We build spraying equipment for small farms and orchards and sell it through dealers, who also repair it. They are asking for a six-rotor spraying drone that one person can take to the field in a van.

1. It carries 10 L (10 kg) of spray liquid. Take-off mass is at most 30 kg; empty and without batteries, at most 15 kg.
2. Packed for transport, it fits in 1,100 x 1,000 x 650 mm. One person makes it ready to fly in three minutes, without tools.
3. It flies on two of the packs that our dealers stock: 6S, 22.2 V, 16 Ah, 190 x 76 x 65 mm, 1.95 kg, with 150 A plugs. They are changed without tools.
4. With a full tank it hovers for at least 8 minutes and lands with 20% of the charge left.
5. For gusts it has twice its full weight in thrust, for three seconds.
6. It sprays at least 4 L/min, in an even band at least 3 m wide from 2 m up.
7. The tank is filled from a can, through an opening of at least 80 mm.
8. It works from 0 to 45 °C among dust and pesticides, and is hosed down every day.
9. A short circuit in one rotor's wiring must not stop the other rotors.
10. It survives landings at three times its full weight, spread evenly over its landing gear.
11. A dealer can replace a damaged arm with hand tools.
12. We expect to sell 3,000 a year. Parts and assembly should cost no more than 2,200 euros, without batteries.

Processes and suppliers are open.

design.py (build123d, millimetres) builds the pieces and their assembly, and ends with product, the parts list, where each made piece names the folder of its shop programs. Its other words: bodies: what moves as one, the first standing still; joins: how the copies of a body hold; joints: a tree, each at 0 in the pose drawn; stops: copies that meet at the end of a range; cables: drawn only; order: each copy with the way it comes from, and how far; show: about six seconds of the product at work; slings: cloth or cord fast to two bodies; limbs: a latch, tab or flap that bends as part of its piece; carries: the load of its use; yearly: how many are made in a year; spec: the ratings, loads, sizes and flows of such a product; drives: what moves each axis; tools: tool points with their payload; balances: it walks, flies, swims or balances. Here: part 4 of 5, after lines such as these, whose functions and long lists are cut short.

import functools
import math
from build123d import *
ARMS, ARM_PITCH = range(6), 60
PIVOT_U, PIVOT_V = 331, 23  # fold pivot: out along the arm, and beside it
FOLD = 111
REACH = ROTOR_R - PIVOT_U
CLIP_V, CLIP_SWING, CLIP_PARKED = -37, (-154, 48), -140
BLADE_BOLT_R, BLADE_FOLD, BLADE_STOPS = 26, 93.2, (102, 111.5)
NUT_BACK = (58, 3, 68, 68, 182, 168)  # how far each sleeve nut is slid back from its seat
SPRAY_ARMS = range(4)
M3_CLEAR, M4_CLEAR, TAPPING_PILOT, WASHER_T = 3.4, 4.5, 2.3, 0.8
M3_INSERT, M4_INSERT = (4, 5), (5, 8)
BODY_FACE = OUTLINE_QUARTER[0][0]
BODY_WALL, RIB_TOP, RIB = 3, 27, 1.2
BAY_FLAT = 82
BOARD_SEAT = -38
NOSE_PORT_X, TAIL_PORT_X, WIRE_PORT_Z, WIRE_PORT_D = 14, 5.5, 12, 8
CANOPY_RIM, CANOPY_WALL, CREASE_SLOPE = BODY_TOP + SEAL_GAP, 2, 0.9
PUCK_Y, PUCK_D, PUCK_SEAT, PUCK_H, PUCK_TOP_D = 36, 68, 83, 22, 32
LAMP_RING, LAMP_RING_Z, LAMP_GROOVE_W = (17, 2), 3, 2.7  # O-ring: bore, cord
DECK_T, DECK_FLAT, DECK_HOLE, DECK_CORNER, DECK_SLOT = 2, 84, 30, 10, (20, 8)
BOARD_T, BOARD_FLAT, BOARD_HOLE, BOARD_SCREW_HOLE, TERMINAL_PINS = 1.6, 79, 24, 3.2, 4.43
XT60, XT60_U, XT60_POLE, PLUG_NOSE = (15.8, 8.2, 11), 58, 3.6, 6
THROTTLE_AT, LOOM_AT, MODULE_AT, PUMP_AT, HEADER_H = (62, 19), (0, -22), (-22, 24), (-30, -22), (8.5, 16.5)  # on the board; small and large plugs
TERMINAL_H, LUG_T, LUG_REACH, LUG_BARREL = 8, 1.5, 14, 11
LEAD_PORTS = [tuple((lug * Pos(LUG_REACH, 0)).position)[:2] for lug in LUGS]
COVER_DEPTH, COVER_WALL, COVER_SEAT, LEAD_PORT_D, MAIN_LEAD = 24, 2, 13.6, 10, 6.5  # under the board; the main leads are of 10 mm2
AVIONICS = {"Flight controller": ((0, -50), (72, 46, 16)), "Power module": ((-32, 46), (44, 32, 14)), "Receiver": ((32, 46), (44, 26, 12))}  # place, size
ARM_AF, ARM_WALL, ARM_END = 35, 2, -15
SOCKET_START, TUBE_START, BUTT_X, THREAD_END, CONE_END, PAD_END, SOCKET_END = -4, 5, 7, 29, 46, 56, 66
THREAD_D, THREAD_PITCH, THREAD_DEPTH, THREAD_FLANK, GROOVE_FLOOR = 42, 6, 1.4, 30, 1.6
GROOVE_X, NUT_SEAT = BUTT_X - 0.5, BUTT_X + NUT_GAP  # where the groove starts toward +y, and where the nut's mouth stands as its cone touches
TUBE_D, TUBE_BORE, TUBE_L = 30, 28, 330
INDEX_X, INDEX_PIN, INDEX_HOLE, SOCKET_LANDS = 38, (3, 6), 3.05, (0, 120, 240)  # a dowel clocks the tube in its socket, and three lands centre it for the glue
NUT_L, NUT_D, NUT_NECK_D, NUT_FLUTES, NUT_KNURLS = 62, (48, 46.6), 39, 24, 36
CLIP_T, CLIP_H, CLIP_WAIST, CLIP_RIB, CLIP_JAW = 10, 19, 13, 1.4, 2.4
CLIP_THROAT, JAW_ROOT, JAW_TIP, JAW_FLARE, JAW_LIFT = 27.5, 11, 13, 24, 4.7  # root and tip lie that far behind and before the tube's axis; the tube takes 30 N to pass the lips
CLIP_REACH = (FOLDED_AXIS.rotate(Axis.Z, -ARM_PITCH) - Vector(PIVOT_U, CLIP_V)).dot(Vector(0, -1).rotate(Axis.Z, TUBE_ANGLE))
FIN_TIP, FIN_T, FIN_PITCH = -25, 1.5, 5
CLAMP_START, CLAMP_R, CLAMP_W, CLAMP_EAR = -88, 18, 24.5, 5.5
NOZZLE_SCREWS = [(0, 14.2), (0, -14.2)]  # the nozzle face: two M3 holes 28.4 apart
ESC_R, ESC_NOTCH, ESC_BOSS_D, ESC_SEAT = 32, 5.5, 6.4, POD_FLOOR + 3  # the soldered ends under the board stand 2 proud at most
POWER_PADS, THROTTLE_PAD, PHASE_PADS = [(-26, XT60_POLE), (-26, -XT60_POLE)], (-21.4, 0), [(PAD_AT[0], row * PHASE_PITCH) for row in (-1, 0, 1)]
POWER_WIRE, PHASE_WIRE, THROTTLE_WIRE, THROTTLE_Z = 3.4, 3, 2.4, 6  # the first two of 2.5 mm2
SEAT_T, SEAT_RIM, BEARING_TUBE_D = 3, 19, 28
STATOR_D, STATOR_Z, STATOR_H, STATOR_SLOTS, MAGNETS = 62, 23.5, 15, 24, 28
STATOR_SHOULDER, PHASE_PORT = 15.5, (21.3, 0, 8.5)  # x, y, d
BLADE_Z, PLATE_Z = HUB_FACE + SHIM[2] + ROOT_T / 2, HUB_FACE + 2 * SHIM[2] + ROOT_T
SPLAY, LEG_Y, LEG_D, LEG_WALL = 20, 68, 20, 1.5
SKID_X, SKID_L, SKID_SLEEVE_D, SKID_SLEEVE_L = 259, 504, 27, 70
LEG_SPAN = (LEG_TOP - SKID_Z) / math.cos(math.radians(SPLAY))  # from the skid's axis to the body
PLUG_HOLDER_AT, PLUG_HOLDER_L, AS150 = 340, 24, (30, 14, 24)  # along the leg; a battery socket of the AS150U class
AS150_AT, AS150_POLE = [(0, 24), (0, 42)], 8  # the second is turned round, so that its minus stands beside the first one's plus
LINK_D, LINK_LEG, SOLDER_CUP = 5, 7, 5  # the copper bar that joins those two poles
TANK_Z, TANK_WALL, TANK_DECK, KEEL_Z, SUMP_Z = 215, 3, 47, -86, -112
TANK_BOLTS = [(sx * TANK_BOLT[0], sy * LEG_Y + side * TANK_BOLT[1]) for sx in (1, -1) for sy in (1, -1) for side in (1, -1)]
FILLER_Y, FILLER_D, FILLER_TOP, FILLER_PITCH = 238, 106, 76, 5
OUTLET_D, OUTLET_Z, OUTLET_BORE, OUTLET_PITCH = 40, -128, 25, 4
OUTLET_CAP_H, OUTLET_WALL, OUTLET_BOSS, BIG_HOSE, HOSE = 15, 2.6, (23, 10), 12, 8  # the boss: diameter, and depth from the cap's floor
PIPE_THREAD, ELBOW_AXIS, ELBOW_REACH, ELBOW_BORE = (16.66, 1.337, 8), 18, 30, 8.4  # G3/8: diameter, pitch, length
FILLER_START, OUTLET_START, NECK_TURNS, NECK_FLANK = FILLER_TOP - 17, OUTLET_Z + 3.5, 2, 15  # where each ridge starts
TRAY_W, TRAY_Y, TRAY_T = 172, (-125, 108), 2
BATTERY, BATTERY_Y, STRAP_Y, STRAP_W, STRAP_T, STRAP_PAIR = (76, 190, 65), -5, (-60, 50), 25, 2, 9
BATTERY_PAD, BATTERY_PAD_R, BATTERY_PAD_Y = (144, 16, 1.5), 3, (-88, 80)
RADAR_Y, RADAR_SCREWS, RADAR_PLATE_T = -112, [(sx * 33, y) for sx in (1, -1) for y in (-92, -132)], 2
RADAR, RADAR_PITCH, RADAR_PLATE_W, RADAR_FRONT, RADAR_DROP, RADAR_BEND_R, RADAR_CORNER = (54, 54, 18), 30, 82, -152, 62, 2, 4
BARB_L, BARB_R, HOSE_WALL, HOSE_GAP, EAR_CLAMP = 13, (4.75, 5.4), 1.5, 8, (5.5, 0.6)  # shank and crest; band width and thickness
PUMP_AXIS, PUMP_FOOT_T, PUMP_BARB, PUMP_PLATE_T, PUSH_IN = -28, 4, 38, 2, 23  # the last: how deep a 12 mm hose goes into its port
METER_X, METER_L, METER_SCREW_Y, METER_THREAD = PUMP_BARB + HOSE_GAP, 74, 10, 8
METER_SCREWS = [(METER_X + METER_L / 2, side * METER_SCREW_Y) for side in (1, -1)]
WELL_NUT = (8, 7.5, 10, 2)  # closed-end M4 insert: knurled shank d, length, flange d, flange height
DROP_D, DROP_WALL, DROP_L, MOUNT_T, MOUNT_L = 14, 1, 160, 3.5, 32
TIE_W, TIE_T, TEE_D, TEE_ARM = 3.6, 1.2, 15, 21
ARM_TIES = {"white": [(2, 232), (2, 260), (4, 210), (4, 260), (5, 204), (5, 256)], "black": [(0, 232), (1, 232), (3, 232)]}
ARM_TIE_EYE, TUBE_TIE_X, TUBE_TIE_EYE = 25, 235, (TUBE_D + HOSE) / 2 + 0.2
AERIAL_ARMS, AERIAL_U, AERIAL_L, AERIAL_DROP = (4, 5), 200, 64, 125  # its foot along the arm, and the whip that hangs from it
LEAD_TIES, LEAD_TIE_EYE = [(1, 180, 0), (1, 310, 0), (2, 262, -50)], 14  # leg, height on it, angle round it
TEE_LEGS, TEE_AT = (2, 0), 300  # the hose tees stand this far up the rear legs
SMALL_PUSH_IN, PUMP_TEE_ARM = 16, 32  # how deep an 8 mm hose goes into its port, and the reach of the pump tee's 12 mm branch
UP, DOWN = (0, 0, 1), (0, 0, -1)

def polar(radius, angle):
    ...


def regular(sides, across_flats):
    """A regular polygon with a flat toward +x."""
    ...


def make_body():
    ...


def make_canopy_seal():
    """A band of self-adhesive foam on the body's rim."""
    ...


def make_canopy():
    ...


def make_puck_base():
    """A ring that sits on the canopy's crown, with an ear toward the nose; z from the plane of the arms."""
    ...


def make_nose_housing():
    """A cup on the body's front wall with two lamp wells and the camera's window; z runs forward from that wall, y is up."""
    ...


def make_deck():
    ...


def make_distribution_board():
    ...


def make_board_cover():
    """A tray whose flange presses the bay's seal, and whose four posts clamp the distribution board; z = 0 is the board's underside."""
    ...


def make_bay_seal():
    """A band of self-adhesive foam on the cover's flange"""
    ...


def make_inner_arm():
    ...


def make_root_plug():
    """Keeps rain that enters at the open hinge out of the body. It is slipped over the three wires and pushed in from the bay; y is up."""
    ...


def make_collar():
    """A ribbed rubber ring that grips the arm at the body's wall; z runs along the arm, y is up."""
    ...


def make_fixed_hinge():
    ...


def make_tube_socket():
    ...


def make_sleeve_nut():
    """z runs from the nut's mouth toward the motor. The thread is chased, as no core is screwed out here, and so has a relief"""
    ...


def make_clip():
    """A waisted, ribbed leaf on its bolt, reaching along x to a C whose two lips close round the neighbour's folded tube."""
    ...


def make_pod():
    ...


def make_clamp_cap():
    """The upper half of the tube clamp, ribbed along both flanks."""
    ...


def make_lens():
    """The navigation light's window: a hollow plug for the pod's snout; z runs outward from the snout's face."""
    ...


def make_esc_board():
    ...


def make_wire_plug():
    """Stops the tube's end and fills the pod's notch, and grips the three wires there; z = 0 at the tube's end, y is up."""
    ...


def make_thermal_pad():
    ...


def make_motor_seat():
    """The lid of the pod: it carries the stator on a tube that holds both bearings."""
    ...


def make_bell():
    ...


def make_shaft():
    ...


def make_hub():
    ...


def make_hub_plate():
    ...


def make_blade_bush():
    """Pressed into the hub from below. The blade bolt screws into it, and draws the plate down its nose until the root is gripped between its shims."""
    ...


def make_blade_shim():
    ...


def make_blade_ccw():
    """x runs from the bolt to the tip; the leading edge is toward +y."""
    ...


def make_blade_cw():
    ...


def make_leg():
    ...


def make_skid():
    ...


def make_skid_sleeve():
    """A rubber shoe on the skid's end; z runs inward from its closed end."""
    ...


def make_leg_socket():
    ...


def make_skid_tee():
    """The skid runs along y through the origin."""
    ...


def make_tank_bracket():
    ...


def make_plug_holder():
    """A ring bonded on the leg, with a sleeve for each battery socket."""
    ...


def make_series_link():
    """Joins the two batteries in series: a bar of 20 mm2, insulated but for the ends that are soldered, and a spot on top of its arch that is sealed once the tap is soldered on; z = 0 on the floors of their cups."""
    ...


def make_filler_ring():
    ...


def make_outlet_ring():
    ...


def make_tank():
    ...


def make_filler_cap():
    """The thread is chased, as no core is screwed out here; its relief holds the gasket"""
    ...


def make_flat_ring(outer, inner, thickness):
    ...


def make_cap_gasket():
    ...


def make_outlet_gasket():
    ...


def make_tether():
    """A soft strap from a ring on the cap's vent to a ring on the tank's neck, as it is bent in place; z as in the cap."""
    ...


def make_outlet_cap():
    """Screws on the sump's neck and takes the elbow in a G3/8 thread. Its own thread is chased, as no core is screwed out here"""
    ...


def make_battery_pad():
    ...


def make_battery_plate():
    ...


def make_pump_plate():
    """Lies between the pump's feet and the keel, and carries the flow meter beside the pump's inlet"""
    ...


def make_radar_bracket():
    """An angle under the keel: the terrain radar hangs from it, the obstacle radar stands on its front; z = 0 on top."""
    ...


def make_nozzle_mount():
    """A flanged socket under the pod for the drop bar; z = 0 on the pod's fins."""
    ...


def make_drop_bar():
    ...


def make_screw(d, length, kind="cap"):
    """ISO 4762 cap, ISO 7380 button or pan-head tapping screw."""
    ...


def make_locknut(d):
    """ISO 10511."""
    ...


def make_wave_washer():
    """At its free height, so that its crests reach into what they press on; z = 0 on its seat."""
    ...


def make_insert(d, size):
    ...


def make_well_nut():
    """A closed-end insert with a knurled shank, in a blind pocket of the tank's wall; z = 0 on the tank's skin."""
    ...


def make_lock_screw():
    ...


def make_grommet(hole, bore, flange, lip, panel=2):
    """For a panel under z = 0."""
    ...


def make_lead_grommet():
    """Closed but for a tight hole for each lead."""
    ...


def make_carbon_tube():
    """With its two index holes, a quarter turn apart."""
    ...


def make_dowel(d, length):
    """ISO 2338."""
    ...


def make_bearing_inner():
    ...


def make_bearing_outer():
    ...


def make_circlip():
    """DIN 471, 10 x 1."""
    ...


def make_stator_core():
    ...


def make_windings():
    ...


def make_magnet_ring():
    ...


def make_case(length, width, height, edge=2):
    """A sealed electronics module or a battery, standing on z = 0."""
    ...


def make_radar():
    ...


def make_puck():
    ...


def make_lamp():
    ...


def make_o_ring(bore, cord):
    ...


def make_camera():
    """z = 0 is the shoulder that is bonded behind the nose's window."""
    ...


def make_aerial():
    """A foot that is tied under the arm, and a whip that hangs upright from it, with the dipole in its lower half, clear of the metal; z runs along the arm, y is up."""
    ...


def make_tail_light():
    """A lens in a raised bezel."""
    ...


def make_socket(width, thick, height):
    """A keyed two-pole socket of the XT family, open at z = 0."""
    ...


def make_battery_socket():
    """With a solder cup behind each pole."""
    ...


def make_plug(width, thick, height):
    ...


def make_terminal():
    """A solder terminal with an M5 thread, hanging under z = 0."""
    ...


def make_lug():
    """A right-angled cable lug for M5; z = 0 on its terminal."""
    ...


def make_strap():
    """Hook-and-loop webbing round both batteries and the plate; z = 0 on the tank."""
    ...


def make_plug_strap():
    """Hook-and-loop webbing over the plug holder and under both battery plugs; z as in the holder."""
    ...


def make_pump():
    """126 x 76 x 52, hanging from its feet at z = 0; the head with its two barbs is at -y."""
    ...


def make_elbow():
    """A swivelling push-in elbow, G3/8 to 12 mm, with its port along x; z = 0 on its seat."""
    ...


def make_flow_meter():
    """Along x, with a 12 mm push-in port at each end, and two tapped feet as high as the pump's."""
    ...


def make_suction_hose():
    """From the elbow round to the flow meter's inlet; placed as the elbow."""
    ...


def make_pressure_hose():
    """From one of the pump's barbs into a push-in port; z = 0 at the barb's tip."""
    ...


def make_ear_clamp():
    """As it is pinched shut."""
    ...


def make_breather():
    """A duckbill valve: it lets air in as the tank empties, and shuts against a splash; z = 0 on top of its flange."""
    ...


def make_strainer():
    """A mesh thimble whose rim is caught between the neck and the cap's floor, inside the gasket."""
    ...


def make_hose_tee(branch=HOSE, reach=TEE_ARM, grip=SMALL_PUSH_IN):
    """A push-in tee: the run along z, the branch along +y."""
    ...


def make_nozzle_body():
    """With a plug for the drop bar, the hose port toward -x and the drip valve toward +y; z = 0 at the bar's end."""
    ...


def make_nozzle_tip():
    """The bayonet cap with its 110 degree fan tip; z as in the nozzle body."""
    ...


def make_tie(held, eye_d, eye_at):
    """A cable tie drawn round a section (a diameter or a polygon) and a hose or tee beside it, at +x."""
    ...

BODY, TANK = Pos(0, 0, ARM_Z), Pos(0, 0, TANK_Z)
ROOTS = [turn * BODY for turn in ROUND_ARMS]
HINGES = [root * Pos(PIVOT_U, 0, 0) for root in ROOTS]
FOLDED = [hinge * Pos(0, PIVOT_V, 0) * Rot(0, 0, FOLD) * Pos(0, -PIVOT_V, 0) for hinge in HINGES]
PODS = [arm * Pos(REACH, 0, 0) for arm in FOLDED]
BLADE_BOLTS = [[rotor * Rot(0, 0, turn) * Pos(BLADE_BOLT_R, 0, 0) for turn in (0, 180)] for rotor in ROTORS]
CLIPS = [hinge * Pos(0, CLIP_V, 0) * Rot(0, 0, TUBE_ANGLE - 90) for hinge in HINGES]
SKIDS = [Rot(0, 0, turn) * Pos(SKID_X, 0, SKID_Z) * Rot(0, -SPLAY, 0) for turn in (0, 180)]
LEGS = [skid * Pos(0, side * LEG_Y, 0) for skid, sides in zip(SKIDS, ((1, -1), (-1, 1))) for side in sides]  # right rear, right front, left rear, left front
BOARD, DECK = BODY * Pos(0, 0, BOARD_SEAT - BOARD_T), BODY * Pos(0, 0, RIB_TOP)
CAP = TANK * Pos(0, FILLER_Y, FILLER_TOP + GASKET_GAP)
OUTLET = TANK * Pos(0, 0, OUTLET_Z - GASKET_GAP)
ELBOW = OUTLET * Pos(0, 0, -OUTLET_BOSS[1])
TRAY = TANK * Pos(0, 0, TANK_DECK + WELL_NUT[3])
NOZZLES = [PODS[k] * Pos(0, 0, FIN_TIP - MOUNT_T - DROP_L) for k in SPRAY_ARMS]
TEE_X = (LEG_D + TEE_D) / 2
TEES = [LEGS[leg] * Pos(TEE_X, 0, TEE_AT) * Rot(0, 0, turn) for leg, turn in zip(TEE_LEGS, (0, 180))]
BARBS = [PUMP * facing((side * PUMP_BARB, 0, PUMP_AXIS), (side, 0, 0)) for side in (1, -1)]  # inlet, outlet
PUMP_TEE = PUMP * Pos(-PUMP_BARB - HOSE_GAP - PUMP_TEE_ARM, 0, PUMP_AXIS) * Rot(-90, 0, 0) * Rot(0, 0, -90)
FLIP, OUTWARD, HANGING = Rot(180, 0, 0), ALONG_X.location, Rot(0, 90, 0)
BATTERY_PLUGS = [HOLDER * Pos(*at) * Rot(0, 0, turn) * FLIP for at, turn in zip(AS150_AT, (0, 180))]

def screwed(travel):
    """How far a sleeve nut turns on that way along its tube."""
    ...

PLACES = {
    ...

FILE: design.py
    "Battery": [TRAY * Pos(side * (BATTERY[0] / 2 + 0.25), BATTERY_Y, TRAY_T + BATTERY_PAD[2]) for side in (1, -1)],
    "Battery pad": [TRAY * Pos(0, y, TRAY_T) for y in BATTERY_PAD_Y], "Strap": [TANK * Pos(0, y, TANK_DECK) for y in STRAP_Y],
    "Nozzle mount": [PODS[k] * Pos(0, 0, FIN_TIP) for k in SPRAY_ARMS], "Drop bar": NOZZLES, "Nozzle body": NOZZLES, "Nozzle tip": NOZZLES,
    "Nozzle screw": [PODS[k] * Pos(x, y, FIN_TIP - MOUNT_T) * FLIP for k in SPRAY_ARMS for x, y in NOZZLE_SCREWS],
    "Pump tee": [PUMP_TEE], "Hose tee": TEES, "Leg tie": [LEGS[leg] * Pos(0, 0, TEE_AT + 12) for leg in TEE_LEGS],
    "White tie": [ROOTS[k] * Pos(u, 0, 0) * HANGING for k, u in ARM_TIES["white"]], "Black tie": [ROOTS[k] * Pos(u, 0, 0) * HANGING for k, u in ARM_TIES["black"]],
    "Aerial": [ROOTS[k] * Pos(AERIAL_U, 0, -ARM_TIE_EYE) * OUTWARD for k in AERIAL_ARMS], "Suction hose": [ELBOW],
    "Inlet hose": BARBS[:1], "Pressure hose": BARBS[1:], "Ear clamp": [barb * Pos(0, 0, 1 - BARB_L) for barb in BARBS],
    "Lead tie": [LEGS[leg] * Pos(0, 0, z) * Rot(0, 0, turn) for leg, z, turn in LEAD_TIES],
    "Tube tie": [FOLDED[k] * Pos(TUBE_TIE_X, 0, 0) * HANGING for k in SPRAY_ARMS],
}
PLACES["Lamp ring"] = [lamp * Pos(0, 0, LAMP_RING_Z) for lamp in PLACES["Lamp"]]
PLACES["Radar screw"] = [radar * Pos(side * RADAR_PITCH / 2, 0, -RADAR_PLATE_T) * FLIP for radar in PLACES["Radar"] for side in (1, -1)]


def placed(name, piece):
    return [place * piece for place in PLACES[name]]


if __name__ == "__main__":
    assembly = Compound(children=[
        *placed("Body", make_body()),  # Body
        *placed("Canopy seal", make_canopy_seal()),  # Canopy seal
        *placed("Canopy", make_canopy()),  # Canopy
        *placed("Puck base", make_puck_base()),  # Puck base
        *placed("Satellite puck", make_puck()),  # Satellite puck
        *placed("Canopy screw", make_screw(3, 12)),  # Canopy screw
        *placed("Puck screw", make_screw(2.9, 9.5, "tapping")),  # Puck screw
        *placed("Small insert", make_insert(3, M3_INSERT)),  # Small insert
        *placed("Leg insert", make_insert(4, M4_INSERT)),  # Leg insert
        *placed("Nose housing", make_nose_housing()),  # Nose housing
        *placed("Camera", make_camera()),  # Camera
        *placed("Nose screw", make_screw(2.9, 9.5, "tapping")),  # Nose screw
        *placed("Lamp", make_lamp()),  # Lamp
        *placed("Lamp ring", make_o_ring(*LAMP_RING)),  # Lamp ring
        *placed("Nose grommet", make_grommet(WIRE_PORT_D, 5.6, 11, 1.2, BODY_WALL)),  # Nose grommet
        *placed("Canopy grommet", make_grommet(WIRE_PORT_D, 3, 11, 1.2, CANOPY_WALL)),  # Canopy grommet
        *placed("Tail light", make_tail_light()),  # Tail light
        *placed("Deck", make_deck()),  # Deck
        *placed("Deck screw", make_screw(3, 6, "button")),  # Deck screw
        *placed("Flight controller", make_case(*AVIONICS["Flight controller"][1])),  # Flight controller
        *placed("Power module", make_case(*AVIONICS["Power module"][1])),  # Power module
        *placed("Receiver", make_case(*AVIONICS["Receiver"][1])),  # Receiver
        *placed("Distribution board", make_distribution_board()),  # Distribution board
        *placed("Board cover", make_board_cover()),  # Board cover
        *placed("Cover screw", make_screw(3, 20)),  # Cover screw
        *placed("Bay seal", make_bay_seal()),  # Bay seal
        *placed("Lead grommet", make_lead_grommet()),  # Lead grommet
        *placed("Large grommet", make_grommet(DECK_HOLE, 24, 37, 2.2)),  # Large grommet
        *placed("Small grommet", make_grommet(LEAD_PORT_D, MAIN_LEAD - 0.3, 13, 1.6)),  # Small grommet
        *placed("Terminal", make_terminal()),  # Terminal
        *placed("Cable lug", make_lug()),  # Cable lug
        *placed("Terminal screw", make_screw(5, 8, "button")),  # Terminal screw
        *placed("Arm socket", make_socket(*XT60)),  # Arm socket
        *placed("Arm plug", make_plug(*XT60)),  # Arm plug
        *placed("Inner arm", make_inner_arm()),  # Inner arm
        *placed("Root plug", make_root_plug()),  # Root plug
        *placed("Collar", make_collar()),  # Collar
        *placed("Root screw", make_screw(3, 8)),  # Root screw
        *placed("Fixed hinge", make_fixed_hinge()),  # Fixed hinge
        *placed("Hinge screw", make_screw(3, 8)),  # Hinge screw
        *placed("Pivot bolt", make_screw(5, 50)),  # Pivot bolt
        *placed("Pivot nut", make_locknut(5)),  # Pivot nut
        *placed("Clip", make_clip()),  # Clip
        *placed("Clip bolt", make_screw(4, 45)),  # Clip bolt
        *placed("Clip nut", make_locknut(4)),  # Clip nut
        *placed("Tube socket", make_tube_socket()),  # Tube socket
        *placed("Carbon tube", make_carbon_tube()),  # Carbon tube
        *placed("Index pin", make_dowel(*INDEX_PIN)),  # Index pin
        *placed("Retainer screw", make_screw(3, 10, "button")),  # Retainer screw
        *placed("Sleeve nut", make_sleeve_nut()),  # Sleeve nut
        *placed("Pod", make_pod()),  # Pod
        *placed("Clamp cap", make_clamp_cap()),  # Clamp cap
        *placed("Clamp screw", make_screw(3, 12)),  # Clamp screw
        *placed("Lens", make_lens()),  # Lens
        *placed("Thermal pad", make_thermal_pad()),  # Thermal pad
        *placed("Controller board", make_esc_board()),  # Controller board
        *placed("Controller screw", make_screw(3, 6, "button")),  # Controller screw
        *placed("Motor seat", make_motor_seat()),  # Motor seat
        *placed("Seat screw", make_screw(3, 35)),  # Seat screw
        *placed("Phase grommet", make_grommet(PHASE_PORT[2], 6.6, 10.3, 1.2, SEAT_T)),  # Phase grommet
        *placed("Wire plug", make_wire_plug()),  # Wire plug
        *placed("Stator core", make_stator_core()),  # Stator core
        *placed("Windings", make_windings()),  # Windings
        *placed("Bearing outer", make_bearing_outer()),  # Bearing outer
        *placed("Bearing inner", make_bearing_inner()),  # Bearing inner
        *placed("Bell", make_bell()),  # Bell
        *placed("Magnet ring", make_magnet_ring()),  # Magnet ring
        *placed("Shaft", make_shaft()),  # Shaft
        *placed("Circlip", make_circlip()),  # Circlip
        *placed("Hub", make_hub()),  # Hub
        *placed("Hub plate", make_hub_plate()),  # Hub plate
        *placed("Hub screw", make_screw(3, 22, "button")),  # Hub screw
        *placed("Blade bolt", make_screw(4, 10, "button")),  # Blade bolt
        *placed("Blade bush", make_blade_bush()),  # Blade bush
        *placed("Wave washer", make_wave_washer()),  # Wave washer
        *placed("Blade shim", make_blade_shim()),  # Blade shim
        *placed("Blade CCW", make_blade_ccw()),  # Blade CCW
        *placed("Blade CW", make_blade_cw()),  # Blade CW
        *placed("Leg socket", make_leg_socket()),  # Leg socket
        *placed("Leg", make_leg()),  # Leg
        *placed("Skid tee", make_skid_tee()),  # Skid tee
        *placed("Tank bracket", make_tank_bracket()),  # Tank bracket
        *placed("Leg screw", make_screw(4, 12)),  # Leg screw
        *placed("Cross bolt", make_screw(4, 35)),  # Cross bolt
        *placed("Cross nut", make_locknut(4)),  # Cross nut
        *placed("Skid", make_skid()),  # Skid
        *placed("Skid sleeve", make_skid_sleeve()),  # Skid sleeve
        *placed("Plug holder", make_plug_holder()),  # Plug holder
        *placed("Battery socket", make_battery_socket()),  # Battery socket
        *placed("Series link", make_series_link()),  # Series link
        *placed("Battery plug", make_plug(*AS150)),  # Battery plug
        *placed("Plug strap", make_plug_strap()),  # Plug strap
        *placed("Tank", make_tank()),  # Tank
        *placed("Filler ring", make_filler_ring()),  # Filler ring
        *placed("Outlet ring", make_outlet_ring()),  # Outlet ring
        *placed("Filler cap", make_filler_cap()),  # Filler cap
        *placed("Cap gasket", make_cap_gasket()),  # Cap gasket
        *placed("Breather", make_breather()),  # Breather
        *placed("Tether", make_tether()),  # Tether
        *placed("Tank bolt", make_screw(4, 16)),  # Tank bolt
        *placed("Tank washer", make_flat_ring(9, 4.3, WASHER_T)),  # Tank washer
        *placed("Tank nut", make_locknut(4)),  # Tank nut
        *placed("Well nut", make_well_nut()),  # Well nut
        *placed("Outlet cap", make_outlet_cap()),  # Outlet cap
        *placed("Strainer", make_strainer()),  # Strainer
        *placed("Outlet gasket", make_outlet_gasket()),  # Outlet gasket
        *placed("Elbow", make_elbow()),  # Elbow
        *placed("Flow meter", make_flow_meter()),  # Flow meter
        *placed("Pump", make_pump()),  # Pump
        *placed("Pump screw", make_screw(4, 14)),  # Pump screw
        *placed("Pump plate", make_pump_plate()),  # Pump plate
        *placed("Meter screw", make_screw(3, 8, "button")),  # Meter screw
        *placed("Radar bracket", make_radar_bracket()),  # Radar bracket
        *placed("Bracket screw", make_screw(4, 10, "button")),  # Bracket screw
        *placed("Radar", make_radar()),  # Radar
        *placed("Radar screw", make_screw(3, 8, "button")),  # Radar screw
        *placed("Battery plate", make_battery_plate()),  # Battery plate
        *placed("Plate screw", make_screw(4, 10, "button")),  # Plate screw
        *placed("Lock screw", make_lock_screw()),  # Lock screw
        *placed("Battery pad", make_battery_pad()),  # Battery pad
        *placed("Battery", make_case(*BATTERY, 3)),  # Battery
        *placed("Strap", make_strap()),  # Strap
        *placed("Nozzle mount", make_nozzle_mount()),  # Nozzle mount
        *placed("Drop bar", make_drop_bar()),  # Drop bar
        *placed("Nozzle body", make_nozzle_body()),  # Nozzle body
        *placed("Nozzle tip", make_nozzle_tip()),  # Nozzle tip
        *placed("Nozzle screw", make_screw(3, 8)),  # Nozzle screw
        *placed("Pump tee", make_hose_tee(BIG_HOSE, PUMP_TEE_ARM, PUSH_IN)),  # Pump tee
        *placed("Hose tee", make_hose_tee()),  # Hose tee
        *placed("Leg tie", make_tie(LEG_D, TEE_D, TEE_X)),  # Leg tie
        *placed("White tie", make_tie(regular(8, ARM_AF), HOSE, ARM_TIE_EYE)),  # White tie
        *placed("Black tie", make_tie(regular(8, ARM_AF), HOSE, ARM_TIE_EYE)),  # Black tie
        *placed("Aerial", make_aerial()),  # Aerial
        *placed("Suction hose", make_suction_hose()),  # Suction hose
        *placed("Inlet hose", make_pressure_hose()),  # Inlet hose
        *placed("Pressure hose", make_pressure_hose()),  # Pressure hose
        *placed("Ear clamp", make_ear_clamp()),  # Ear clamp
        *placed("Lead tie", make_tie(LEG_D, 6.4, LEAD_TIE_EYE)),  # Lead tie
        *placed("Tube tie", make_tie(TUBE_D, HOSE + 0.4, TUBE_TIE_EYE)),  # Tube tie
    ])


# ======================================================================= The product

def every(*names):
    return [f"{name}-{n + 1}" for name in names for n in range(len(PLACES[name]))]


def share(k, *names, among=len(ARMS)):
    """The copies that belong to arm k, or to leg k of four."""
    return [copy for name in names for copy in every(name)[k * len(PLACES[name]) // among:(k + 1) * len(PLACES[name]) // among]]


def point(place, x=0, y=0, z=0):
    return [round(v, 3) for v in (place * Pos(x, y, z)).position]


def heading(place, x=0, y=0, z=1):
    return [round(v, 5) for v in ((place * Pos(x, y, z)).position - place.position).normalized()]


def put(copies, way=UP, travel=30):
    return {"put": [copies] if isinstance(copies, str) else copies, "from": list(way), "travel": travel}


def axial(copies, travel=15, side=1):
    """Steps for screws, nuts and the like: each comes in along its own axis."""
    by_way = {}
    for copy in copies:
        name, _, number = copy.rpartition("-")
        by_way.setdefault(tuple(heading(PLACES[name][int(number) - 1], z=side)), []).append(copy)
    return [put(group, way, travel) for way, group in by_way.items()]


def made(folder, material, finish, **more):
    return {"folder": folder, "material": material, "finish": finish, **more}


def unit(name, material, finish, grams, **more):
    return {"bought": name, "material": material, "finish": finish, "grams": grams, **more}


def thread(male, d, pitch, start, end):
    return {"male": male, "d": d, "pitch": pitch, "from": list(start), "to": list(end)}


def blade_copies(k):
    return share(k // 2, "Blade CW" if k % 2 else "Blade CCW", among=3)


NYLON, CAST, BLACK, BLACK_PAINT = "PA6-GF30", "aluminium A380", "#2c2d2f plastic", "#1c1d1f paint"
MOTOR_SET = "frameless outrunner motor 6215, 180 rpm/V, 12S, 80 A peak"
NOZZLE_SET = "spray nozzle with drip valve and 110 degree fan tip, 8 mm push-in port"
# Screws that go into metal without a locknut, the blade bolts and hub screws first of all, are set with medium threadlocker, which is not listed as a join
STANDARD = {
    "Canopy screw": "ISO4762 M3x12", "Puck screw": "TAPPING 2.9x9.5", "Nose screw": "TAPPING 2.9x9.5", "Lamp ring": "ORING 17x2", "Small insert": "INSERT M3x5", "Leg insert": "INSERT M4x8",
    "Deck screw": "ISO7380 M3x6", "Cover screw": "ISO4762 M3x20", "Terminal screw": "ISO7380 M5x8", "Root screw": "ISO4762 M3x8", "Hinge screw": "ISO4762 M3x8",
    "Pivot bolt": "ISO4762 M5x50", "Pivot nut": "ISO7040 M5", "Clip bolt": "ISO4762 M4x45", "Clip nut": "ISO10511 M4", "Clamp screw": "ISO4762 M3x12",
    "Index pin": "ISO2338 3x6", "Retainer screw": "ISO7380 M3x10", "Controller screw": "ISO7380 M3x6", "Seat screw": "ISO4762 M3x35", "Bearing outer": "BEARING 6900", "Bearing inner": "BEARING 6900",
    "Hub screw": "ISO7380 M3x22", "Blade bolt": "ISO7380 M4x10", "Leg screw": "ISO4762 M4x12",
    "Cross bolt": "ISO4762 M4x35", "Cross nut": "ISO10511 M4", "Tank bolt": "ISO4762 M4x16", "Tank washer": "ISO7089 M4", "Tank nut": "ISO10511 M4",
    "Pump screw": "ISO4762 M4x14", "Meter screw": "ISO7380 M3x8", "Bracket screw": "ISO7380 M4x10", "Radar screw": "ISO7380 M3x8", "Plate screw": "ISO7380 M4x10", "Nozzle screw": "ISO4762 M3x8",
}
PIECES = {
    "Body": made("body", NYLON, BLACK), "Canopy": made("canopy", "ABS", "#0a6fd0 paint"), "Canopy seal": made("canopy_seal", "foam", "black rubber"),  # closed-cell EPDM, like the cap gasket
    "Puck base": made("puck_base", "ASA", "#3a3c40 plastic"), "Nose housing": made("nose_housing", "ASA", BLACK), "Deck": made("deck", "phenolic laminate", BLACK),
    "Distribution board": made("distribution_board", "FR4", "black"), "Board cover": made("board_cover", NYLON, BLACK),  # the board has a conformal coat
    "Bay seal": made("bay_seal", "foam", "black rubber"),
    "Inner arm": made("inner_arm", "aluminium 6063-T6", "black anodised"), "Collar": made("collar", "rubber EPDM", "#3c3d3f rubber"),
    "Fixed hinge": made("fixed_hinge", NYLON, BLACK), "Tube socket": made("tube_socket", NYLON, BLACK),
    "Sleeve nut": made("sleeve_nut", NYLON, BLACK),
    "Clip": made("clip", NYLON, BLACK),
    "Pod": made("pod", CAST, BLACK_PAINT), "Clamp cap": made("clamp_cap", CAST, BLACK_PAINT), "Lens": made("lens", "PC", "clear"),
    "Thermal pad": made("thermal_pad", "silicone", "grey rubber"),  # ceramic-filled gap-pad sheet, 3 W/m K and 5 kV
    "Controller board": made("esc_board", "FR4", "black"), "Motor seat": made("motor_seat", CAST, BLACK_PAINT),
    # The maker pots the controller board in silicone, and seals the motor seat's face and its grommet with it
    "Bell": made("bell", CAST, "#4a4c50 paint"), "Shaft": made("shaft", "stainless steel 303", "stainless steel"),
    "Hub": made("hub", CAST, "#4a4c50 paint"), "Hub plate": made("hub_plate", CAST, "#4a4c50 paint"),
    "Blade bush": made("blade_bush", "stainless steel 303", "stainless steel"), "Blade shim": made("blade_shim", "PET", "white plastic"),
    "Blade CCW": made("blade_ccw", NYLON, "#4b4e52 plastic"), "Blade CW": made("blade_cw", NYLON, "#4b4e52 plastic"),
    "Leg socket": made("leg_socket", NYLON, BLACK), "Skid tee": made("skid_tee", NYLON, BLACK), "Tank bracket": made("tank_bracket", NYLON, BLACK),
    "Plug holder": made("plug_holder", NYLON, BLACK), "Series link": made("series_link", "copper", BLACK_PAINT),
    "Leg": made("leg", "aluminium 6063-T6", "black anodised"), "Skid": made("skid", "aluminium 6063-T6", "black anodised"),
    "Skid sleeve": made("skid_sleeve", "rubber EPDM", "#3c3d3f rubber"),
    "Tank": made("tank", "HDPE", "white plastic"), "Filler ring": made("filler_ring", "HDPE", "white plastic"), "Outlet ring": made("outlet_ring", "HDPE", "white plastic"),
    "Filler cap": made("filler_cap", "PP", "#47494c plastic"),
    "Outlet cap": made("outlet_cap", "PP", BLACK),
    "Cap gasket": made("cap_gasket", "foam", "black rubber"), "Outlet gasket": made("outlet_gasket", "silicone", "white rubber"),  # 40 Shore A
    "Root plug": made("root_plug", "rubber EPDM", "black rubber"), "Wire plug": made("wire_plug", "rubber EPDM", "black rubber"), "Battery pad": made("battery_pad", "rubber EPDM", "black rubber"),
    "Tether": made("tether", "rubber EPDM", "#47494c rubber"), "Battery plate": made("battery_plate", "aluminium 5052-H32", "black anodised"),
    "Radar bracket": made("radar_bracket", "aluminium 5052-H32", "black anodised"), "Pump plate": made("pump_plate", "aluminium 5052-H32", "black anodised"),
    "Nozzle mount": made("nozzle_mount", NYLON, BLACK),
    "Drop bar": made("drop_bar", "aluminium 6063-T6", "black anodised"),
    **{name: {"bought": size, **({"finish": "stainless steel"} if size.startswith(("ISO", "TAPPING")) else {})} for name, size in STANDARD.items()},
    "Carbon tube": unit("roll-wrapped carbon fibre tube 30 x 28 x 330, cut and drilled in one jig", "carbon fibre", "#26272a plastic", 47),
    "Stator core": unit(MOTOR_SET, "electrical steel", "grey paint", 135), "Windings": unit(MOTOR_SET, "copper", "copper", 70),
    "Magnet ring": unit(MOTOR_SET, "steel and NdFeB", "blackened steel", 85),
    "Circlip": unit("shaft circlip DIN 471 10 x 1, groove 9.6 x 1.1", "spring steel", "blackened steel", 0.4, flexible=True),
    "Wave washer": unit("wave spring washer 13.6 x 10.2 x 0.2, three waves, free height 0.85, 75 N/mm", "spring steel", "stainless steel", 0.1, flexible=True),
    "Satellite puck": unit("GNSS receiver with compass, CAN, 5 V 0.5 W", "ABS", "#77797c plastic", 45),
    "Flight controller": unit("flight controller for spraying drones with gyros, accelerometers and barometer, 5 V 2 W", "aluminium", "#26272a paint", 87),
    "Power module": unit("power module 12S with a middle tap, reads each pack's voltage, 5 V 3 A and 12 V 2 A out", "aluminium", "#26272a paint", 41),
    "Receiver": unit("radio and video link receiver 2.4 GHz, 12 V 3 W", "ABS", BLACK, 30),
    "Camera": unit("pilot's camera, 12 V 1 W", "ABS", "black plastic", 18), "Lamp": unit("push-in LED spot lamp 20 mm, 12 V 1 W", "PC", "white plastic", 6),
    "Tail light": unit("status LED module, 5 V 0.3 W", "PC", "#c9d6cc plastic", 5),
    "Radar": unit("radar module 24 GHz, CAN, 12 V 1.5 W", "ABS", BLACK, 75, threads=[thread(False, 3, 0.5, (side * RADAR_PITCH / 2, 0, 0), (side * RADAR_PITCH / 2, 0, 7)) for side in (1, -1)]),
    "Large grommet": unit("rubber grommet for a 30 mm hole, 30 x 24, 2 mm panel", "rubber", "black rubber", 4.2, flexible=True),
    "Lead grommet": unit("slit cable-entry grommet for a 30 mm hole, four leads of 3 mm, one of 4 mm and one of 2 mm, 2 mm panel", "rubber", "black rubber", 7, flexible=True),
    "Small grommet": unit("rubber grommet for a 10 mm hole, 10 x 6.2, 2 mm panel", "rubber", "black rubber", 0.5, flexible=True),
    "Phase grommet": unit("rubber grommet for an 8.5 mm hole, 8.5 x 6.6, 3 mm panel", "rubber", "black rubber", 0.3, flexible=True),
    "Nose grommet": unit("rubber grommet for an 8 mm hole, 8 x 5.6, 3 mm panel", "rubber", "black rubber", 0.3, flexible=True),
    "Canopy grommet": unit("rubber grommet for an 8 mm hole, 8 x 3, 2 mm panel", "rubber", "black rubber", 0.3, flexible=True),
    "Aerial": unit("sleeve dipole aerial 2.4 GHz, 8 x 125, on a tie-on foot", "ABS", "black plastic", 10),
    "Suction hose": unit("polyurethane hose 12 x 9, 6 bar, 330 long", "TPE", "white rubber", 19),
    **{name: unit("polyurethane hose 12 x 9, 6 bar, 44 long", "TPE", "white rubber", 2.6) for name in ("Inlet hose", "Pressure hose")},
    "Ear clamp": unit("one-ear hose clamp, 11.8 to 14", "stainless steel", "stainless steel", 1.4),
    "Breather": unit("duckbill breather valve, flange 21, opens at 3 mbar", "silicone", "black rubber", 1.5),
    "Terminal": unit("solder terminal M5, 175 A", "brass", "tin", 8, threads=[thread(False, 5, 0.8, (0, 0, 0), (0, 0, -TERMINAL_H))]),
    "Cable lug": unit("right-angled cable lug M5, 10 mm2", "copper", "tin", 6),
    "Arm socket": unit("XT60 board socket, 60 A", "PA6", "yellow plastic", 4), "Arm plug": unit("XT60 cable plug, 60 A", "PA6", "yellow plastic", 4),
    "Battery socket": unit("AS150U-class cable socket with 7 mm contacts, 150 A", "PA6", "black plastic", 18),
    "Battery plug": unit("AS150U-class anti-spark cable plug with 7 mm contacts, 150 A", "PA6", "black plastic", 18),
    "Battery": unit("lithium polymer battery 6S, 22.2 V 16000 mAh 25C, with protection board and thermistor", "lithium polymer", "#e8641e plastic", 1950),
    "Strap": unit("hook-and-loop strap 25 x 550", "fabric", "black fabric", 14),
    "Plug strap": unit("hook-and-loop strap 10 x 220", "fabric", "black fabric", 2),

    "Well nut": unit("closed-end knurled insert M4, 8 x 7.5, flanged", "stainless steel", "stainless steel", 3.2, threads=[thread(False, 4, 0.7, (0, 0, WELL_NUT[3]), (0, 0, 0.8 - WELL_NUT[1]))]),
    "Lock screw": unit("knurled thumb screw DIN 464 M4x10", "stainless steel", "stainless steel", 8, threads=[thread(True, 4, 0.7, (0, 0, 0), (0, 0, -10))]),
    "Pump": unit("brushless diaphragm pump with driver, 5 L/min, 3.5 bar, 48 V 60 W, IP67", "PA6-GF30", "black plastic", 388),
    "Flow meter": unit("turbine flow meter with 12 mm push-in ports, 5 V", "acetal", "black plastic", 45,
                       threads=[thread(False, 3, 0.5, (METER_L / 2, y, -PUMP_AXIS), (METER_L / 2, y, -PUMP_AXIS - METER_THREAD)) for _, y in METER_SCREWS]),
    "Strainer": unit("tank strainer, 50 mesh", "PP", "white plastic", 3),
    "Elbow": unit("push-in elbow G3/8 with sealing ring, 12 mm hose, swivelling", "acetal", "black plastic", 18, threads=[thread(True, *PIPE_THREAD[:2], (0, 0, 0), (0, 0, PIPE_THREAD[2]))]),
    "Hose tee": unit("push-in tee, 8 mm hose", "acetal", "black plastic", 12), "Pump tee": unit("push-in reducing tee, 12 mm to two 8 mm hoses", "acetal", "black plastic", 14),
    "Nozzle body": unit(NOZZLE_SET, "PA6", "black plastic", 26), "Nozzle tip": unit(NOZZLE_SET, "acetal", "#14a06a plastic", 6),
    **{name: unit("cable tie 3.6 x 200, nylon, 180 N", "PA66", finish, 0.8, flexible=True)
       for name, finish in (("White tie", "white plastic"), ("Leg tie", "white plastic"), ("Black tie", "black plastic"), ("Tube tie", "black plastic"), ("Lead tie", "black plastic"))},
}

BODIES, JOINTS, STOPS, LIMBS, DRIVES, JOINS = {"frame": ["Body-1"]}, [], [], [], [], []
ARM_STEPS, PROPELLER_STEPS = [], []
OPENED, JAWS_OPEN = {f"fold {k + 1}": -FOLD for k in ARMS}, {f"jaw {k + 1}{letter}": JAW_LIFT for k in ARMS for letter in "ab"}
NUTS_CLEAR = {f"lock {k + 1}": screwed(NUT_BACK[0] - back) for k, back in enumerate(NUT_BACK) if back < CONE_END}
for k in ARMS:
    n, before, after = k + 1, (k - 1) % len(ARMS) + 1, (k + 1) % len(ARMS) + 1
    spray = share(k, "Nozzle mount", "Nozzle screw", "Drop bar", "Nozzle body", "Nozzle tip", "Tube tie", among=len(SPRAY_ARMS))
    BODIES[f"arm {n}"] = share(k, "Tube socket", "Carbon tube", "Index pin", "Retainer screw", "Pod", "Clamp cap", "Clamp screw", "Lens", "Thermal pad", "Controller board", "Controller screw",
                               "Motor seat", "Seat screw", "Phase grommet", "Wire plug", "Stator core", "Windings", "Bearing outer") + spray
    BODIES[f"nut {n}"], BODIES[f"clip {n}"] = share(k, "Sleeve nut"), share(k, "Clip")
    BODIES[f"rotor {n}"] = share(k, "Bell", "Magnet ring", "Shaft", "Circlip", "Bearing inner", "Hub", "Hub plate", "Hub screw", "Blade bolt", "Blade bush", "Wave washer")
    shims = share(k, "Blade shim")
    BODIES[f"rotor {n}"] += shims
    outward = heading(FOLDED[k], 1, 0, 0)
    nut_stop = (TUBE_TIE_X - TIE_W / 2 if k in SPRAY_ARMS else REACH + CLAMP_START - 0.15) - NUT_SEAT - NUT_L
    JOINTS += [
        {"name": f"fold {n}", "type": "hinge", "on": "frame", "moves": f"arm {n}", "at": point(HINGES[k], 0, PIVOT_V), "axis": list(UP), "range": [-FOLD, 0],
         "after": {f"fold {before}": -30, **JAWS_OPEN, **NUTS_CLEAR},
         "holds_by": [f"Clip-{after}", f"Carbon tube-{n}"]},
        {"name": f"lock {n}", "type": "screw", "on": f"arm {n}", "moves": f"nut {n}", "at": point(FOLDED[k], BUTT_X), "axis": outward, "pitch": THREAD_PITCH, "comes_out": True,
         "range": [screwed(-NUT_BACK[k]), screwed(nut_stop - NUT_BACK[k])], "after": OPENED},  # off its thread, three turns back, the nut slides along the tube without turning
        {"name": f"clip {n}", "type": "hinge", "on": "frame", "moves": f"clip {n}", "at": point(CLIPS[k]), "axis": list(UP), "range": list(CLIP_SWING),
         "after": OPENED, "holds_by": [f"Clip-{n}", f"Fixed hinge-{n}"]},
        {"name": f"rotor {n}", "type": "hinge", "on": f"arm {n}", "moves": f"rotor {n}", "at": point(PODS[k]), "axis": list(UP), "after": OPENED}]
    for side, letter, copy, bolt, shim in zip((1, -1), "ab", blade_copies(k), BLADE_BOLTS[k], shims[2:]):
        BODIES[f"blade {n}{letter}"] = [copy]
        JOINTS.append({"name": f"blade {n}{letter}", "type": "hinge", "on": f"rotor {n}", "moves": f"blade {n}{letter}", "at": point(bolt, z=BLADE_Z), "axis": list(UP),
                       "range": sorted([0, -side * (BLADE_FOLD + BLADE_STOPS[(k + (side < 0)) % 2])]), "after": OPENED, "holds_by": [shim, copy]})
    STOPS.append({"joint": f"fold {n}", "at": -FOLD, "between": [f"Tube socket-{n}", f"Fixed hinge-{n}"]})
    for side, letter in zip((1, -1), "ab"):
        near, far = sorted((side * TUBE_D / 6, side * TUBE_D))
        LIMBS.append({"name": f"jaw {n}{letter}", "of": f"Clip-{n}", "box": [[CLIP_REACH - JAW_ROOT, -CLIP_T, near], [CLIP_REACH + 2 * JAW_TIP, CLIP_T, far]],
                      "at": point(CLIPS[k], CLIP_REACH - JAW_ROOT, 0, side * TUBE_D / 3), "axis": heading(CLIPS[k], 0, -side, 0), "range": [0, JAW_LIFT]})
    DRIVES.append({"joint": f"rotor {n}", "by": [f"Stator core-{n}", f"Magnet ring-{n}"], "rated": 1.3, "peak": 3.3, "speed": 6198 * 6})
    JOINS += [[f"{a}-{n}", f"{b}-{n}", how] for a, b, how in (
        ("Collar", "Inner arm", "press"), ("Root plug", "Inner arm", "press"), ("Carbon tube", "Tube socket", "glue"), ("Index pin", "Tube socket", "glue"),
        ("Pod", "Carbon tube", "clamp"), ("Clamp cap", "Carbon tube", "clamp"), ("Lens", "Pod", "glue"), ("Wire plug", "Carbon tube", "press"), ("Stator core", "Motor seat", "glue"),
        ("Magnet ring", "Bell", "glue"), ("Shaft", "Bell", "press"))] + [[f"Arm socket-{n}", "Distribution board-1", "solder"]]
    JOINS += [[ring, f"Motor seat-{n}", "press"] for ring in share(k, "Bearing outer")] + [[bush, f"Hub-{n}", "press"] for bush in share(k, "Blade bush")]
    JOINS += [[ring, f"Shaft-{n}", "glue"] for ring in share(k, "Bearing inner")]  # retaining compound, which sets under the wave washer's preload and keeps the rings from creeping
    lower, upper = zip(share(k, "Bearing outer"), share(k, "Bearing inner"))
    ARM_STEPS += [
        {"group": f"arm {n}", "steps": [
            {"put": [f"Pod-{n}"]}, put(f"Lens-{n}", outward, 10), put(f"Thermal pad-{n}"),
            {"group": f"motor {n}", "steps": [
                {"put": [f"Motor seat-{n}"]}, put(f"Phase grommet-{n}", DOWN, 8), put(list(lower), DOWN, 12), put(list(upper), UP, 10), put(share(k, "Stator core", "Windings"), UP, 22),
                {"group": f"bell {n}", "steps": [{"put": [f"Bell-{n}"]}, put(f"Shaft-{n}", UP, 40), put(f"Magnet ring-{n}", DOWN, 35)]},
                put(f"Wave washer-{n}", UP, 10), put(f"@bell {n}", UP, 35), put(f"Circlip-{n}", DOWN, 8)]},
            # The wire plug is threaded on the bare leads, and these and the motor's are soldered to the board on the bench; the motor lies aside on its slack while the board is screwed in.
            put(share(k, "Controller board", "Wire plug"), UP, 40), *axial(share(k, "Controller screw"), 35), put(f"@motor {n}", UP, 10), *axial(share(k, "Seat screw"), 45),
            {"group": f"tube {n}", "steps": [{"put": [f"Carbon tube-{n}"]}, put(f"Tube socket-{n}", heading(FOLDED[k], -1, 0, 0), 80), *axial(share(k, "Index pin")),
                                             {**put(f"Sleeve nut-{n}", outward, TUBE_L), "lead": THREAD_PITCH, "at": point(FOLDED[k])}]},
            put(f"@tube {n}", heading(FOLDED[k], -1, 0, 0), 60), *axial(share(k, "Retainer screw")), put(f"Clamp cap-{n}", UP, 20), *axial(share(k, "Clamp screw"), 25)]},
        put(f"@arm {n}", heading(FOLDED[k], 0, -1, 0), 40), *axial(share(k, "Pivot bolt"), 55), *axial(share(k, "Pivot nut"))]
    PROPELLER_STEPS += [
        {"group": f"propeller {n}", "steps": [
            {"put": [f"Hub-{n}"]}, put(share(k, "Blade bush"), DOWN), put(shims[:2]), *[put(copy, UP, 25) for copy in blade_copies(k)[::1 if k % 2 else -1]],
            put(shims[2:]), put(f"Hub plate-{n}"), *axial(share(k, "Blade bolt"), 25)]},
        put(f"@propeller {n}"), *axial(share(k, "Hub screw"), 25)]

BODIES["filler cap"] = ["Filler cap-1", "Cap gasket-1", "Breather-1"]
JOINTS.append({"name": "filler cap", "type": "screw", "on": "frame", "moves": "filler cap", "at": point(CAP), "axis": list(UP), "pitch": FILLER_PITCH, "range": [0, 360 * NECK_TURNS + 240], "comes_out": True})
JOINS += [[copy, "Body-1", "press"] for copy in every("Small insert", "Leg insert")]  # set in hot, and held by their knurls
JOINS += [[copy, "Tank-1", "press"] for copy in every("Well nut")]  # set in hot, as a blow mould holds no inserts here
JOINS += [[copy, "Distribution board-1", "solder"] for copy in every("Terminal")]
JOINS += [[ring, "Tank-1", "weld"] for ring in every("Filler ring", "Outlet ring")]
JOINS += [[copy, "Deck-1", "glue"] for copy in every(*AVIONICS)] + [["Satellite puck-1", "Puck base-1", "glue"], ["Tail light-1", "Body-1", "glue"]]  # foam tape that peels off
JOINS += [[copy, "Plug holder-1", "glue"] for copy in every("Battery socket")] + [["Plug holder-1", "Leg-1", "glue"], ["Camera-1", "Nose housing-1", "glue"], ["Canopy seal-1", "Body-1", "glue"]]
JOINS += [["Bay seal-1", "Board cover-1", "glue"], *[[pad, pod, "glue"] for pad, pod in zip(every("Thermal pad"), every("Pod"))]]  # self-adhesive on one side
JOINS += [["Series link-1", socket, "solder"] for socket in every("Battery socket")]
JOINS += [[f"Lamp ring-{n}", held, "press"] for n in (1, 2) for held in (f"Lamp-{n}", "Nose housing-1")]  # a lamp is pulled out to reach the screw behind it
JOINS += [[f"{a}-1", f"{b}-1", "press"] for a, b in (("Tether", "Filler ring"), ("Cap gasket", "Filler cap"), ("Breather", "Filler cap"), ("Inlet hose", "Pump"), ("Pressure hose", "Pump"))]
JOINS += [[f"{a}-1", f"{b}-1", "press"] for a, b in (
    ("Suction hose", "Elbow"), ("Suction hose", "Flow meter"), ("Flow meter", "Inlet hose"), ("Pump tee", "Pressure hose"))]  # push-in ports, held by a collet and sealed by an O-ring
JOINS += [[clamp, hose, "clamp"] for clamp, hose in zip(every("Ear clamp"), every("Inlet hose", "Pressure hose"))]
JOINS += [[plug, plug.replace("plug", "socket"), "press"] for plug in every("Arm plug", "Battery plug")]  # held by their sprung contacts, and pulled by hand
JOINS += [[f"Lead tie-{n + 1}", f"Leg-{leg + 1}", "tie"] for n, (leg, _, _) in enumerate(LEAD_TIES)]
JOINS += [[sleeve, f"Skid-{n // 2 + 1}", "press"] for n, sleeve in enumerate(every("Skid sleeve"))]
JOINS += [[f"{a}-{k + 1}", f"{b}-{k + 1}", how] for k in SPRAY_ARMS for a, b, how in (("Drop bar", "Nozzle mount", "glue"), ("Nozzle body", "Drop bar", "glue"), ("Tube tie", "Carbon tube", "tie"))]
JOINS += [[f"{colour.title()} tie-{n + 1}", f"Inner arm-{k + 1}", "tie"] for colour, ties in ARM_TIES.items() for n, (k, _) in enumerate(ties)]
JOINS += [[f"Leg tie-{n + 1}", held, "tie"] for n, leg in enumerate(TEE_LEGS) for held in (f"Leg-{leg + 1}", f"Hose tee-{n + 1}")]
JOINS += [[pad, "Battery plate-1", "glue"] for pad in every("Battery pad")]
JOINS += [[f"White tie-{n + 1}", f"Aerial-{AERIAL_ARMS.index(k) + 1}", "tie"] for n, (k, _) in enumerate(ARM_TIES["white"]) if k in AERIAL_ARMS]
JOINS += [[strap, battery, "tie"] for strap in every("Strap") for battery in every("Battery")]  # closed by hook and loop
JOINS += [["Plug strap-1", held, "tie"] for held in every("Plug holder", "Battery plug")]  # likewise

ORDER = [
    {"put": ["Body-1"]}, *axial(every("Small insert", "Leg insert")),
    {"group": "board", "steps": [{"put": ["Distribution board-1"]}, put(every("Arm socket")), put(every("Terminal"), DOWN), put(every("Cable lug"), DOWN), *axial(every("Terminal screw"))]},
    put("@board", DOWN, 50),
    {"group": "cover", "steps": [{"put": ["Board cover-1"]}, put(every("Lead grommet", "Small grommet"), DOWN, 10), put("Bay seal-1")]}, put("@cover", DOWN, 35), *axial(every("Cover screw"), 25),
    put(every("Leg socket"), DOWN, 10), *axial(every("Leg screw"), 20)]
for n, leg in enumerate(LEGS, 1):
    ORDER += [{"group": f"leg {n}", "steps": [{"put": [f"Leg-{n}"]}, put(f"Tank bracket-{n}", heading(leg, z=-1), LEG_SPAN), *([put("Plug holder-1", heading(leg), 100)] if n == 1 else [])]},
              put(f"@leg {n}", heading(leg, z=-1), 45)]
for n, skid in enumerate(SKIDS):
    ORDER += [put(share(n, "Skid tee", among=2), heading(skid, z=-1), 45), put(f"Skid-{n + 1}", (0, 1, 0), SKID_L)]
ORDER += [*axial(every("Cross bolt"), 40), *axial(every("Cross nut"), 10), *axial(every("Skid sleeve"), SKID_SLEEVE_L, -1)]
for k in ARMS:
    outward = heading(ROOTS[k], 1, 0, 0)
    ORDER += [put(f"Inner arm-{k + 1}", outward, 90), put(f"Collar-{k + 1}", outward, 160), put(f"Fixed hinge-{k + 1}", outward, 55)]
ORDER += [*axial(every("Root screw"), 35), *axial(every("Hinge screw"), 12), *[put(f"Clip-{k + 1}", heading(CLIPS[k], 1, 0, 0), 20) for k in ARMS]]
ORDER += [*axial(every("Clip bolt"), 50), *axial(every("Clip nut")), *ARM_STEPS]
ORDER += [*[{"put": [f"Root plug-{k + 1}"], "path": [[12 * v for v in heading(ROOTS[k], -1, 0, 0)], [0, 0, 60]]} for k in ARMS], put(every("Arm plug"))]  # once the leads are through
ORDER += [
    {"group": "tank", "steps": [
        {"put": ["Tank-1"]}, *axial(every("Well nut")), put("Filler ring-1"), put("Outlet ring-1", DOWN), put("Outlet gasket-1", DOWN), put("Strainer-1", DOWN),
        {**put("Outlet cap-1", DOWN), "lead": OUTLET_PITCH, "at": point(OUTLET)}, put("Elbow-1", DOWN, 20),
        {"group": "pump", "steps": [{"put": ["Pump-1"]}, *axial(every("Ear clamp")), {"put": every("Inlet hose", "Pressure hose"), "in_place": "threaded"},
                                    put("Flow meter-1", (1, 0, 0), 30), put("Pump tee-1", (-1, 0, 0), 30), put("Pump plate-1"), *axial(every("Meter screw"))]},
        put("@pump", DOWN), *axial(every("Pump screw"), 55), {"put": ["Suction hose-1"], "in_place": "threaded"},
        {"group": "radars", "steps": [{"put": ["Radar bracket-1"]}, *axial(every("Radar")), *axial(every("Radar screw"), 10)]}, put("@radars", DOWN), *axial(every("Bracket screw"), 25),
        put("Battery plate-1"), put(every("Battery pad")), *axial(every("Plate screw", "Lock screw")), {"group": "cap", "steps": [{"put": ["Filler cap-1"]}, put(["Cap gasket-1", "Breather-1"], DOWN)]},
        {**put("@cap"), "lead": FILLER_PITCH, "at": point(CAP)}, {"put": ["Tether-1"], "in_place": "opened"}]},
    put("@tank", DOWN, 150), *[{"put": [bolt], "path": [[0, 0, 20], [0, y - math.copysign(LEG_Y, y), 0], [x / 2, 0, 0]]} for bolt, (x, y) in zip(every("Tank bolt"), TANK_BOLTS)],
    *axial(every("Tank washer")), *axial(every("Tank nut")),
    put(every("Nozzle mount"), DOWN), *axial(every("Nozzle screw"), 35), put(every("Drop bar"), DOWN, 35), put(every("Nozzle body") + every("Nozzle tip"), DOWN),
    *[put(f"Hose tee-{n + 1}", heading(LEGS[leg], 1, 0, 0)) for n, leg in enumerate(TEE_LEGS)], put(every("Aerial"), DOWN),
    {"put": every("Leg tie", "White tie", "Black tie", "Tube tie", "Lead tie"), "in_place": "tied"},
    {"group": "deck", "steps": [{"put": ["Deck-1"]}, put(["Large grommet-1", *every(*AVIONICS)])]}, put("@deck"), *axial(every("Deck screw")),
    {"group": "nose", "steps": [{"put": ["Nose housing-1"]}, put("Camera-1", (0, 1, 0), 45)]}, *axial(every("Nose grommet"), 8), put("@nose", (0, -1, 0)), *axial(every("Nose screw"), 25),
    *[step for n in (1, 2) for step in ({"group": f"lamp {n}", "steps": [{"put": [f"Lamp-{n}"]}, {"put": [f"Lamp ring-{n}"], "in_place": "opened"}]}, put(f"@lamp {n}", (0, -1, 0), 15))],
    *axial(every("Tail light")),
    put("Canopy seal-1"), {"group": "canopy", "steps": [{"put": ["Canopy-1"]}, *axial(every("Canopy grommet"), 8), put("Puck base-1"), *axial(every("Puck screw")), put("Satellite puck-1")]},
    put("@canopy", UP, 50), *axial(every("Canopy screw")), *PROPELLER_STEPS,
    *axial(every("Battery socket"), 30), *axial(every("Series link"), 8),
    {"put": every("Battery"), "path": [[0, 0, 12], [0, -280, 0]]}, {"put": every("Strap"), "in_place": "threaded"}, *axial(every("Battery plug")),
    {"put": ["Plug strap-1"], "in_place": "threaded"}]

# ======================================================================= Cables and hoses

def laid(d, corners, place=Pos(), body="frame", bend=4):
    """Points and directions along straights through corners, with a bend of so many diameters' radius at each, where there is room."""
    spots = [(place * Pos(*corner)).position for corner in corners]
    ways = [(b - a).normalized() for a, b in zip(spots, spots[1:])]
    wants = [0, *[bend * d * math.tan(math.radians(u.get_angle(v)) / 2) for u, v in zip(ways, ways[1:])], 0]
    room = [min(1, ((b - a).length - 0.2) / (wants[n] + wants[n + 1] or 1)) for n, (a, b) in enumerate(zip(spots, spots[1:]))]
    stops = [(spots[0], ways[0])]
    for n, (u, v) in enumerate(zip(ways, ways[1:]), 1):
        reach, half = wants[n] * min(room[n - 1:n + 1]), math.radians(u.get_angle(v)) / 2
        stops += [(spots[n] - u * reach, u), (spots[n] + (v - u).normalized() * reach * math.tan(half / 2), (u + v).normalized()), (spots[n] + v * reach, v)]
    stops.append((spots[-1], ways[-1]))
    return [[body, [round(c, 2) for c in at], [round(c, 4) for c in way]] for n, (at, way) in enumerate(stops) if n in (0, len(stops) - 1) or (at - stops[n - 1][0]).length > 1]


def cable(d, colour, corners, place=Pos()):
    return {"d": d, "finish": f"{colour} rubber", "through": laid(d, corners, place)}


def over_hinge(k, d, colour, on_frame, on_arm):
    """A wire or hose that crosses the fold of arm k: its corners on the frame, and those in the arm's own frame."""
    return {"d": d, "finish": f"{colour} rubber", "through": laid(d, on_frame) + laid(d, on_arm, FOLDED[k], f"arm {k + 1}")}


def within(place, *corners):
    return [point(place, *corner) for corner in corners]


BOARD_TOP, ESC_TOP, DECK_TOP = BOARD_SEAT, ESC_SEAT + BOARD_T, RIB_TOP + DECK_T
RISER_FOOT, RUN_Z, HOSE_Z = -92, DECK_TOP + 4, -36  # where cables turn under the body, run over the ribs, and where hoses pass a hinge
PHASE_LOOPS = [(-2.8, (-6, 1), (9, 20)), (0.2, (-5, -12), (16, -23)), (3.2, (-6, -1), (11, -22))]  # height and corners of each phase wire's slack, which lets the motor be laid aside
CABLES = []
for k in ARMS:
    for colour, side, (x, y) in zip(("red", "black"), (1, -1), POWER_PADS):
        pole = side * XT60_POLE
        CABLES.append(over_hinge(k, POWER_WIRE, colour, within(ROOTS[k], (XT60_U, pole, BOARD_TOP + 2 * XT60[2]), (XT60_U, pole, 0), (PIVOT_U - 6, pole, 0)),
                                 [(6, pole, 0), (REACH + x, y, 0), (REACH + x, y, ESC_TOP)]))
    CABLES.append(over_hinge(k, THROTTLE_WIRE, "white",
                             within(ROOTS[k], (*THROTTLE_AT, BOARD_TOP + HEADER_H[0]), (*THROTTLE_AT, THROTTLE_Z), (BAY_FLAT - 10, 0, THROTTLE_Z), (PIVOT_U - 6, 0, THROTTLE_Z)),
                             [(6, 0, THROTTLE_Z), (REACH + THROTTLE_PAD[0], 0, THROTTLE_Z), (REACH + THROTTLE_PAD[0], 0, ESC_TOP)]))
    for colour, pad, (z, *loop), angle in zip(("blue", "orange", "yellow"), PHASE_PADS, PHASE_LOOPS, (105, -135, -15)):
        port = tuple(Vector(*PHASE_PORT[:2]) + polar(0.58 * PHASE_WIRE, angle))[:2]
        corners = [(*pad, ESC_TOP), *[(*at, z) for at in (pad, *loop, port)], (*port, STATOR_Z - 3)]
        CABLES.append({"d": PHASE_WIRE, "finish": f"{colour} rubber", "through": laid(PHASE_WIRE, corners, PODS[k], f"arm {k + 1}", 3)})

# The four battery leads, and the two main leads
for n, (socket, side) in enumerate(((0, 1), (0, -1), (1, 1), (1, -1))):
    x, z, behind, below = (52, 64, -24, -12)[n], TANK_Z + TANK_DECK + 52, 150 + 7 * n, 74 - 12 * socket
    low, plug = within(BATTERY_PLUGS[socket], (side * AS150_POLE, 0, below), (side * AS150_POLE, 0, AS150[2]))
    CABLES.append(cable(MAIN_LEAD, "red" if side > 0 else "black", [(x, BATTERY_Y + BATTERY[1] / 2, z), (x, behind, z), (low[0], behind, low[2]), low, plug]))
for colour, socket, side, (x, y) in (("black", 0, -1, LEAD_PORTS[0]), ("red", 1, 1, LEAD_PORTS[1])):
    start, bend = within(BATTERY_PLUGS[socket], (side * AS150_POLE, 0, SOLDER_CUP - AS150[2]), (side * AS150_POLE, 0, -AS150[2] - 26))
    lug, under = within(BOARD, (x, y, -TERMINAL_H - LUG_BARREL), (x, y, -COVER_DEPTH - 26))
    CABLES.append(cable(MAIN_LEAD, colour, [start, bend, (72 - 8 * socket, bend[1] + 4, under[2] + 2), under, lug]))

# Avionics, from the plane of the arms
CONTROLLER_REAR, MODULE_FRONT, RECEIVER_FRONT = (at[1] + side * size[1] / 2 for side, (at, size) in zip((1, -1, -1), AVIONICS.values()))
PLUG_Z = DECK_TOP + 9
CABLES += [cable(d, colour, corners, BODY) for d, colour, corners in (
    (3, "grey", [(*LOOM_AT, BOARD_TOP + HEADER_H[0]), (*LOOM_AT, -12), (0, -2, 10), (0, -2, PLUG_Z + 3), (0, CONTROLLER_REAR, PLUG_Z + 3)]),
    (3, "red", [(*MODULE_AT, BOARD_TOP + HEADER_H[1]), (*MODULE_AT, -10), (-5, 5, 14), (-5, 5, PLUG_Z + 2), (-18, 18, PLUG_Z + 2), (-18, MODULE_FRONT, PLUG_Z + 2)]),
    (3, "black", [(-28, MODULE_FRONT, PLUG_Z), (-28, CONTROLLER_REAR, PLUG_Z)]),
    (3, "black", [(30, RECEIVER_FRONT, RUN_Z), (30, CONTROLLER_REAR, RUN_Z)]),
    (3, "red", [(-10, 50, RUN_Z + 2), (10, 50, RUN_Z + 2)]),
    (3, "black", [(0, PUCK_Y, PUCK_SEAT), (0, PUCK_Y, 58), (0, -45, 58), (0, -45, DECK_TOP + 16)]),
    (2, "black", [(TAIL_PORT_X, BODY_FACE - 0.5, WIRE_PORT_Z), (TAIL_PORT_X, BODY_FACE - 7.5, WIRE_PORT_Z), (TAIL_PORT_X, BODY_FACE - 7.5, RUN_Z), (TAIL_PORT_X, 100, RUN_Z),
                  (-62, 70, RUN_Z), (-62, -50, RUN_Z), (-36, -50, RUN_Z)]),
    (2.4, "black", [(9.5, -BODY_FACE - 15.8, 10.6), (9.5, -BODY_FACE - 11.5, 10.6), (NOSE_PORT_X, -BODY_FACE - 4, 10.6), (NOSE_PORT_X, 14 - BODY_FACE, 10.6), (NOSE_PORT_X, 14 - BODY_FACE, RUN_Z),
                    (48, -100, RUN_Z), (48, RECEIVER_FRONT, RUN_Z)]))]
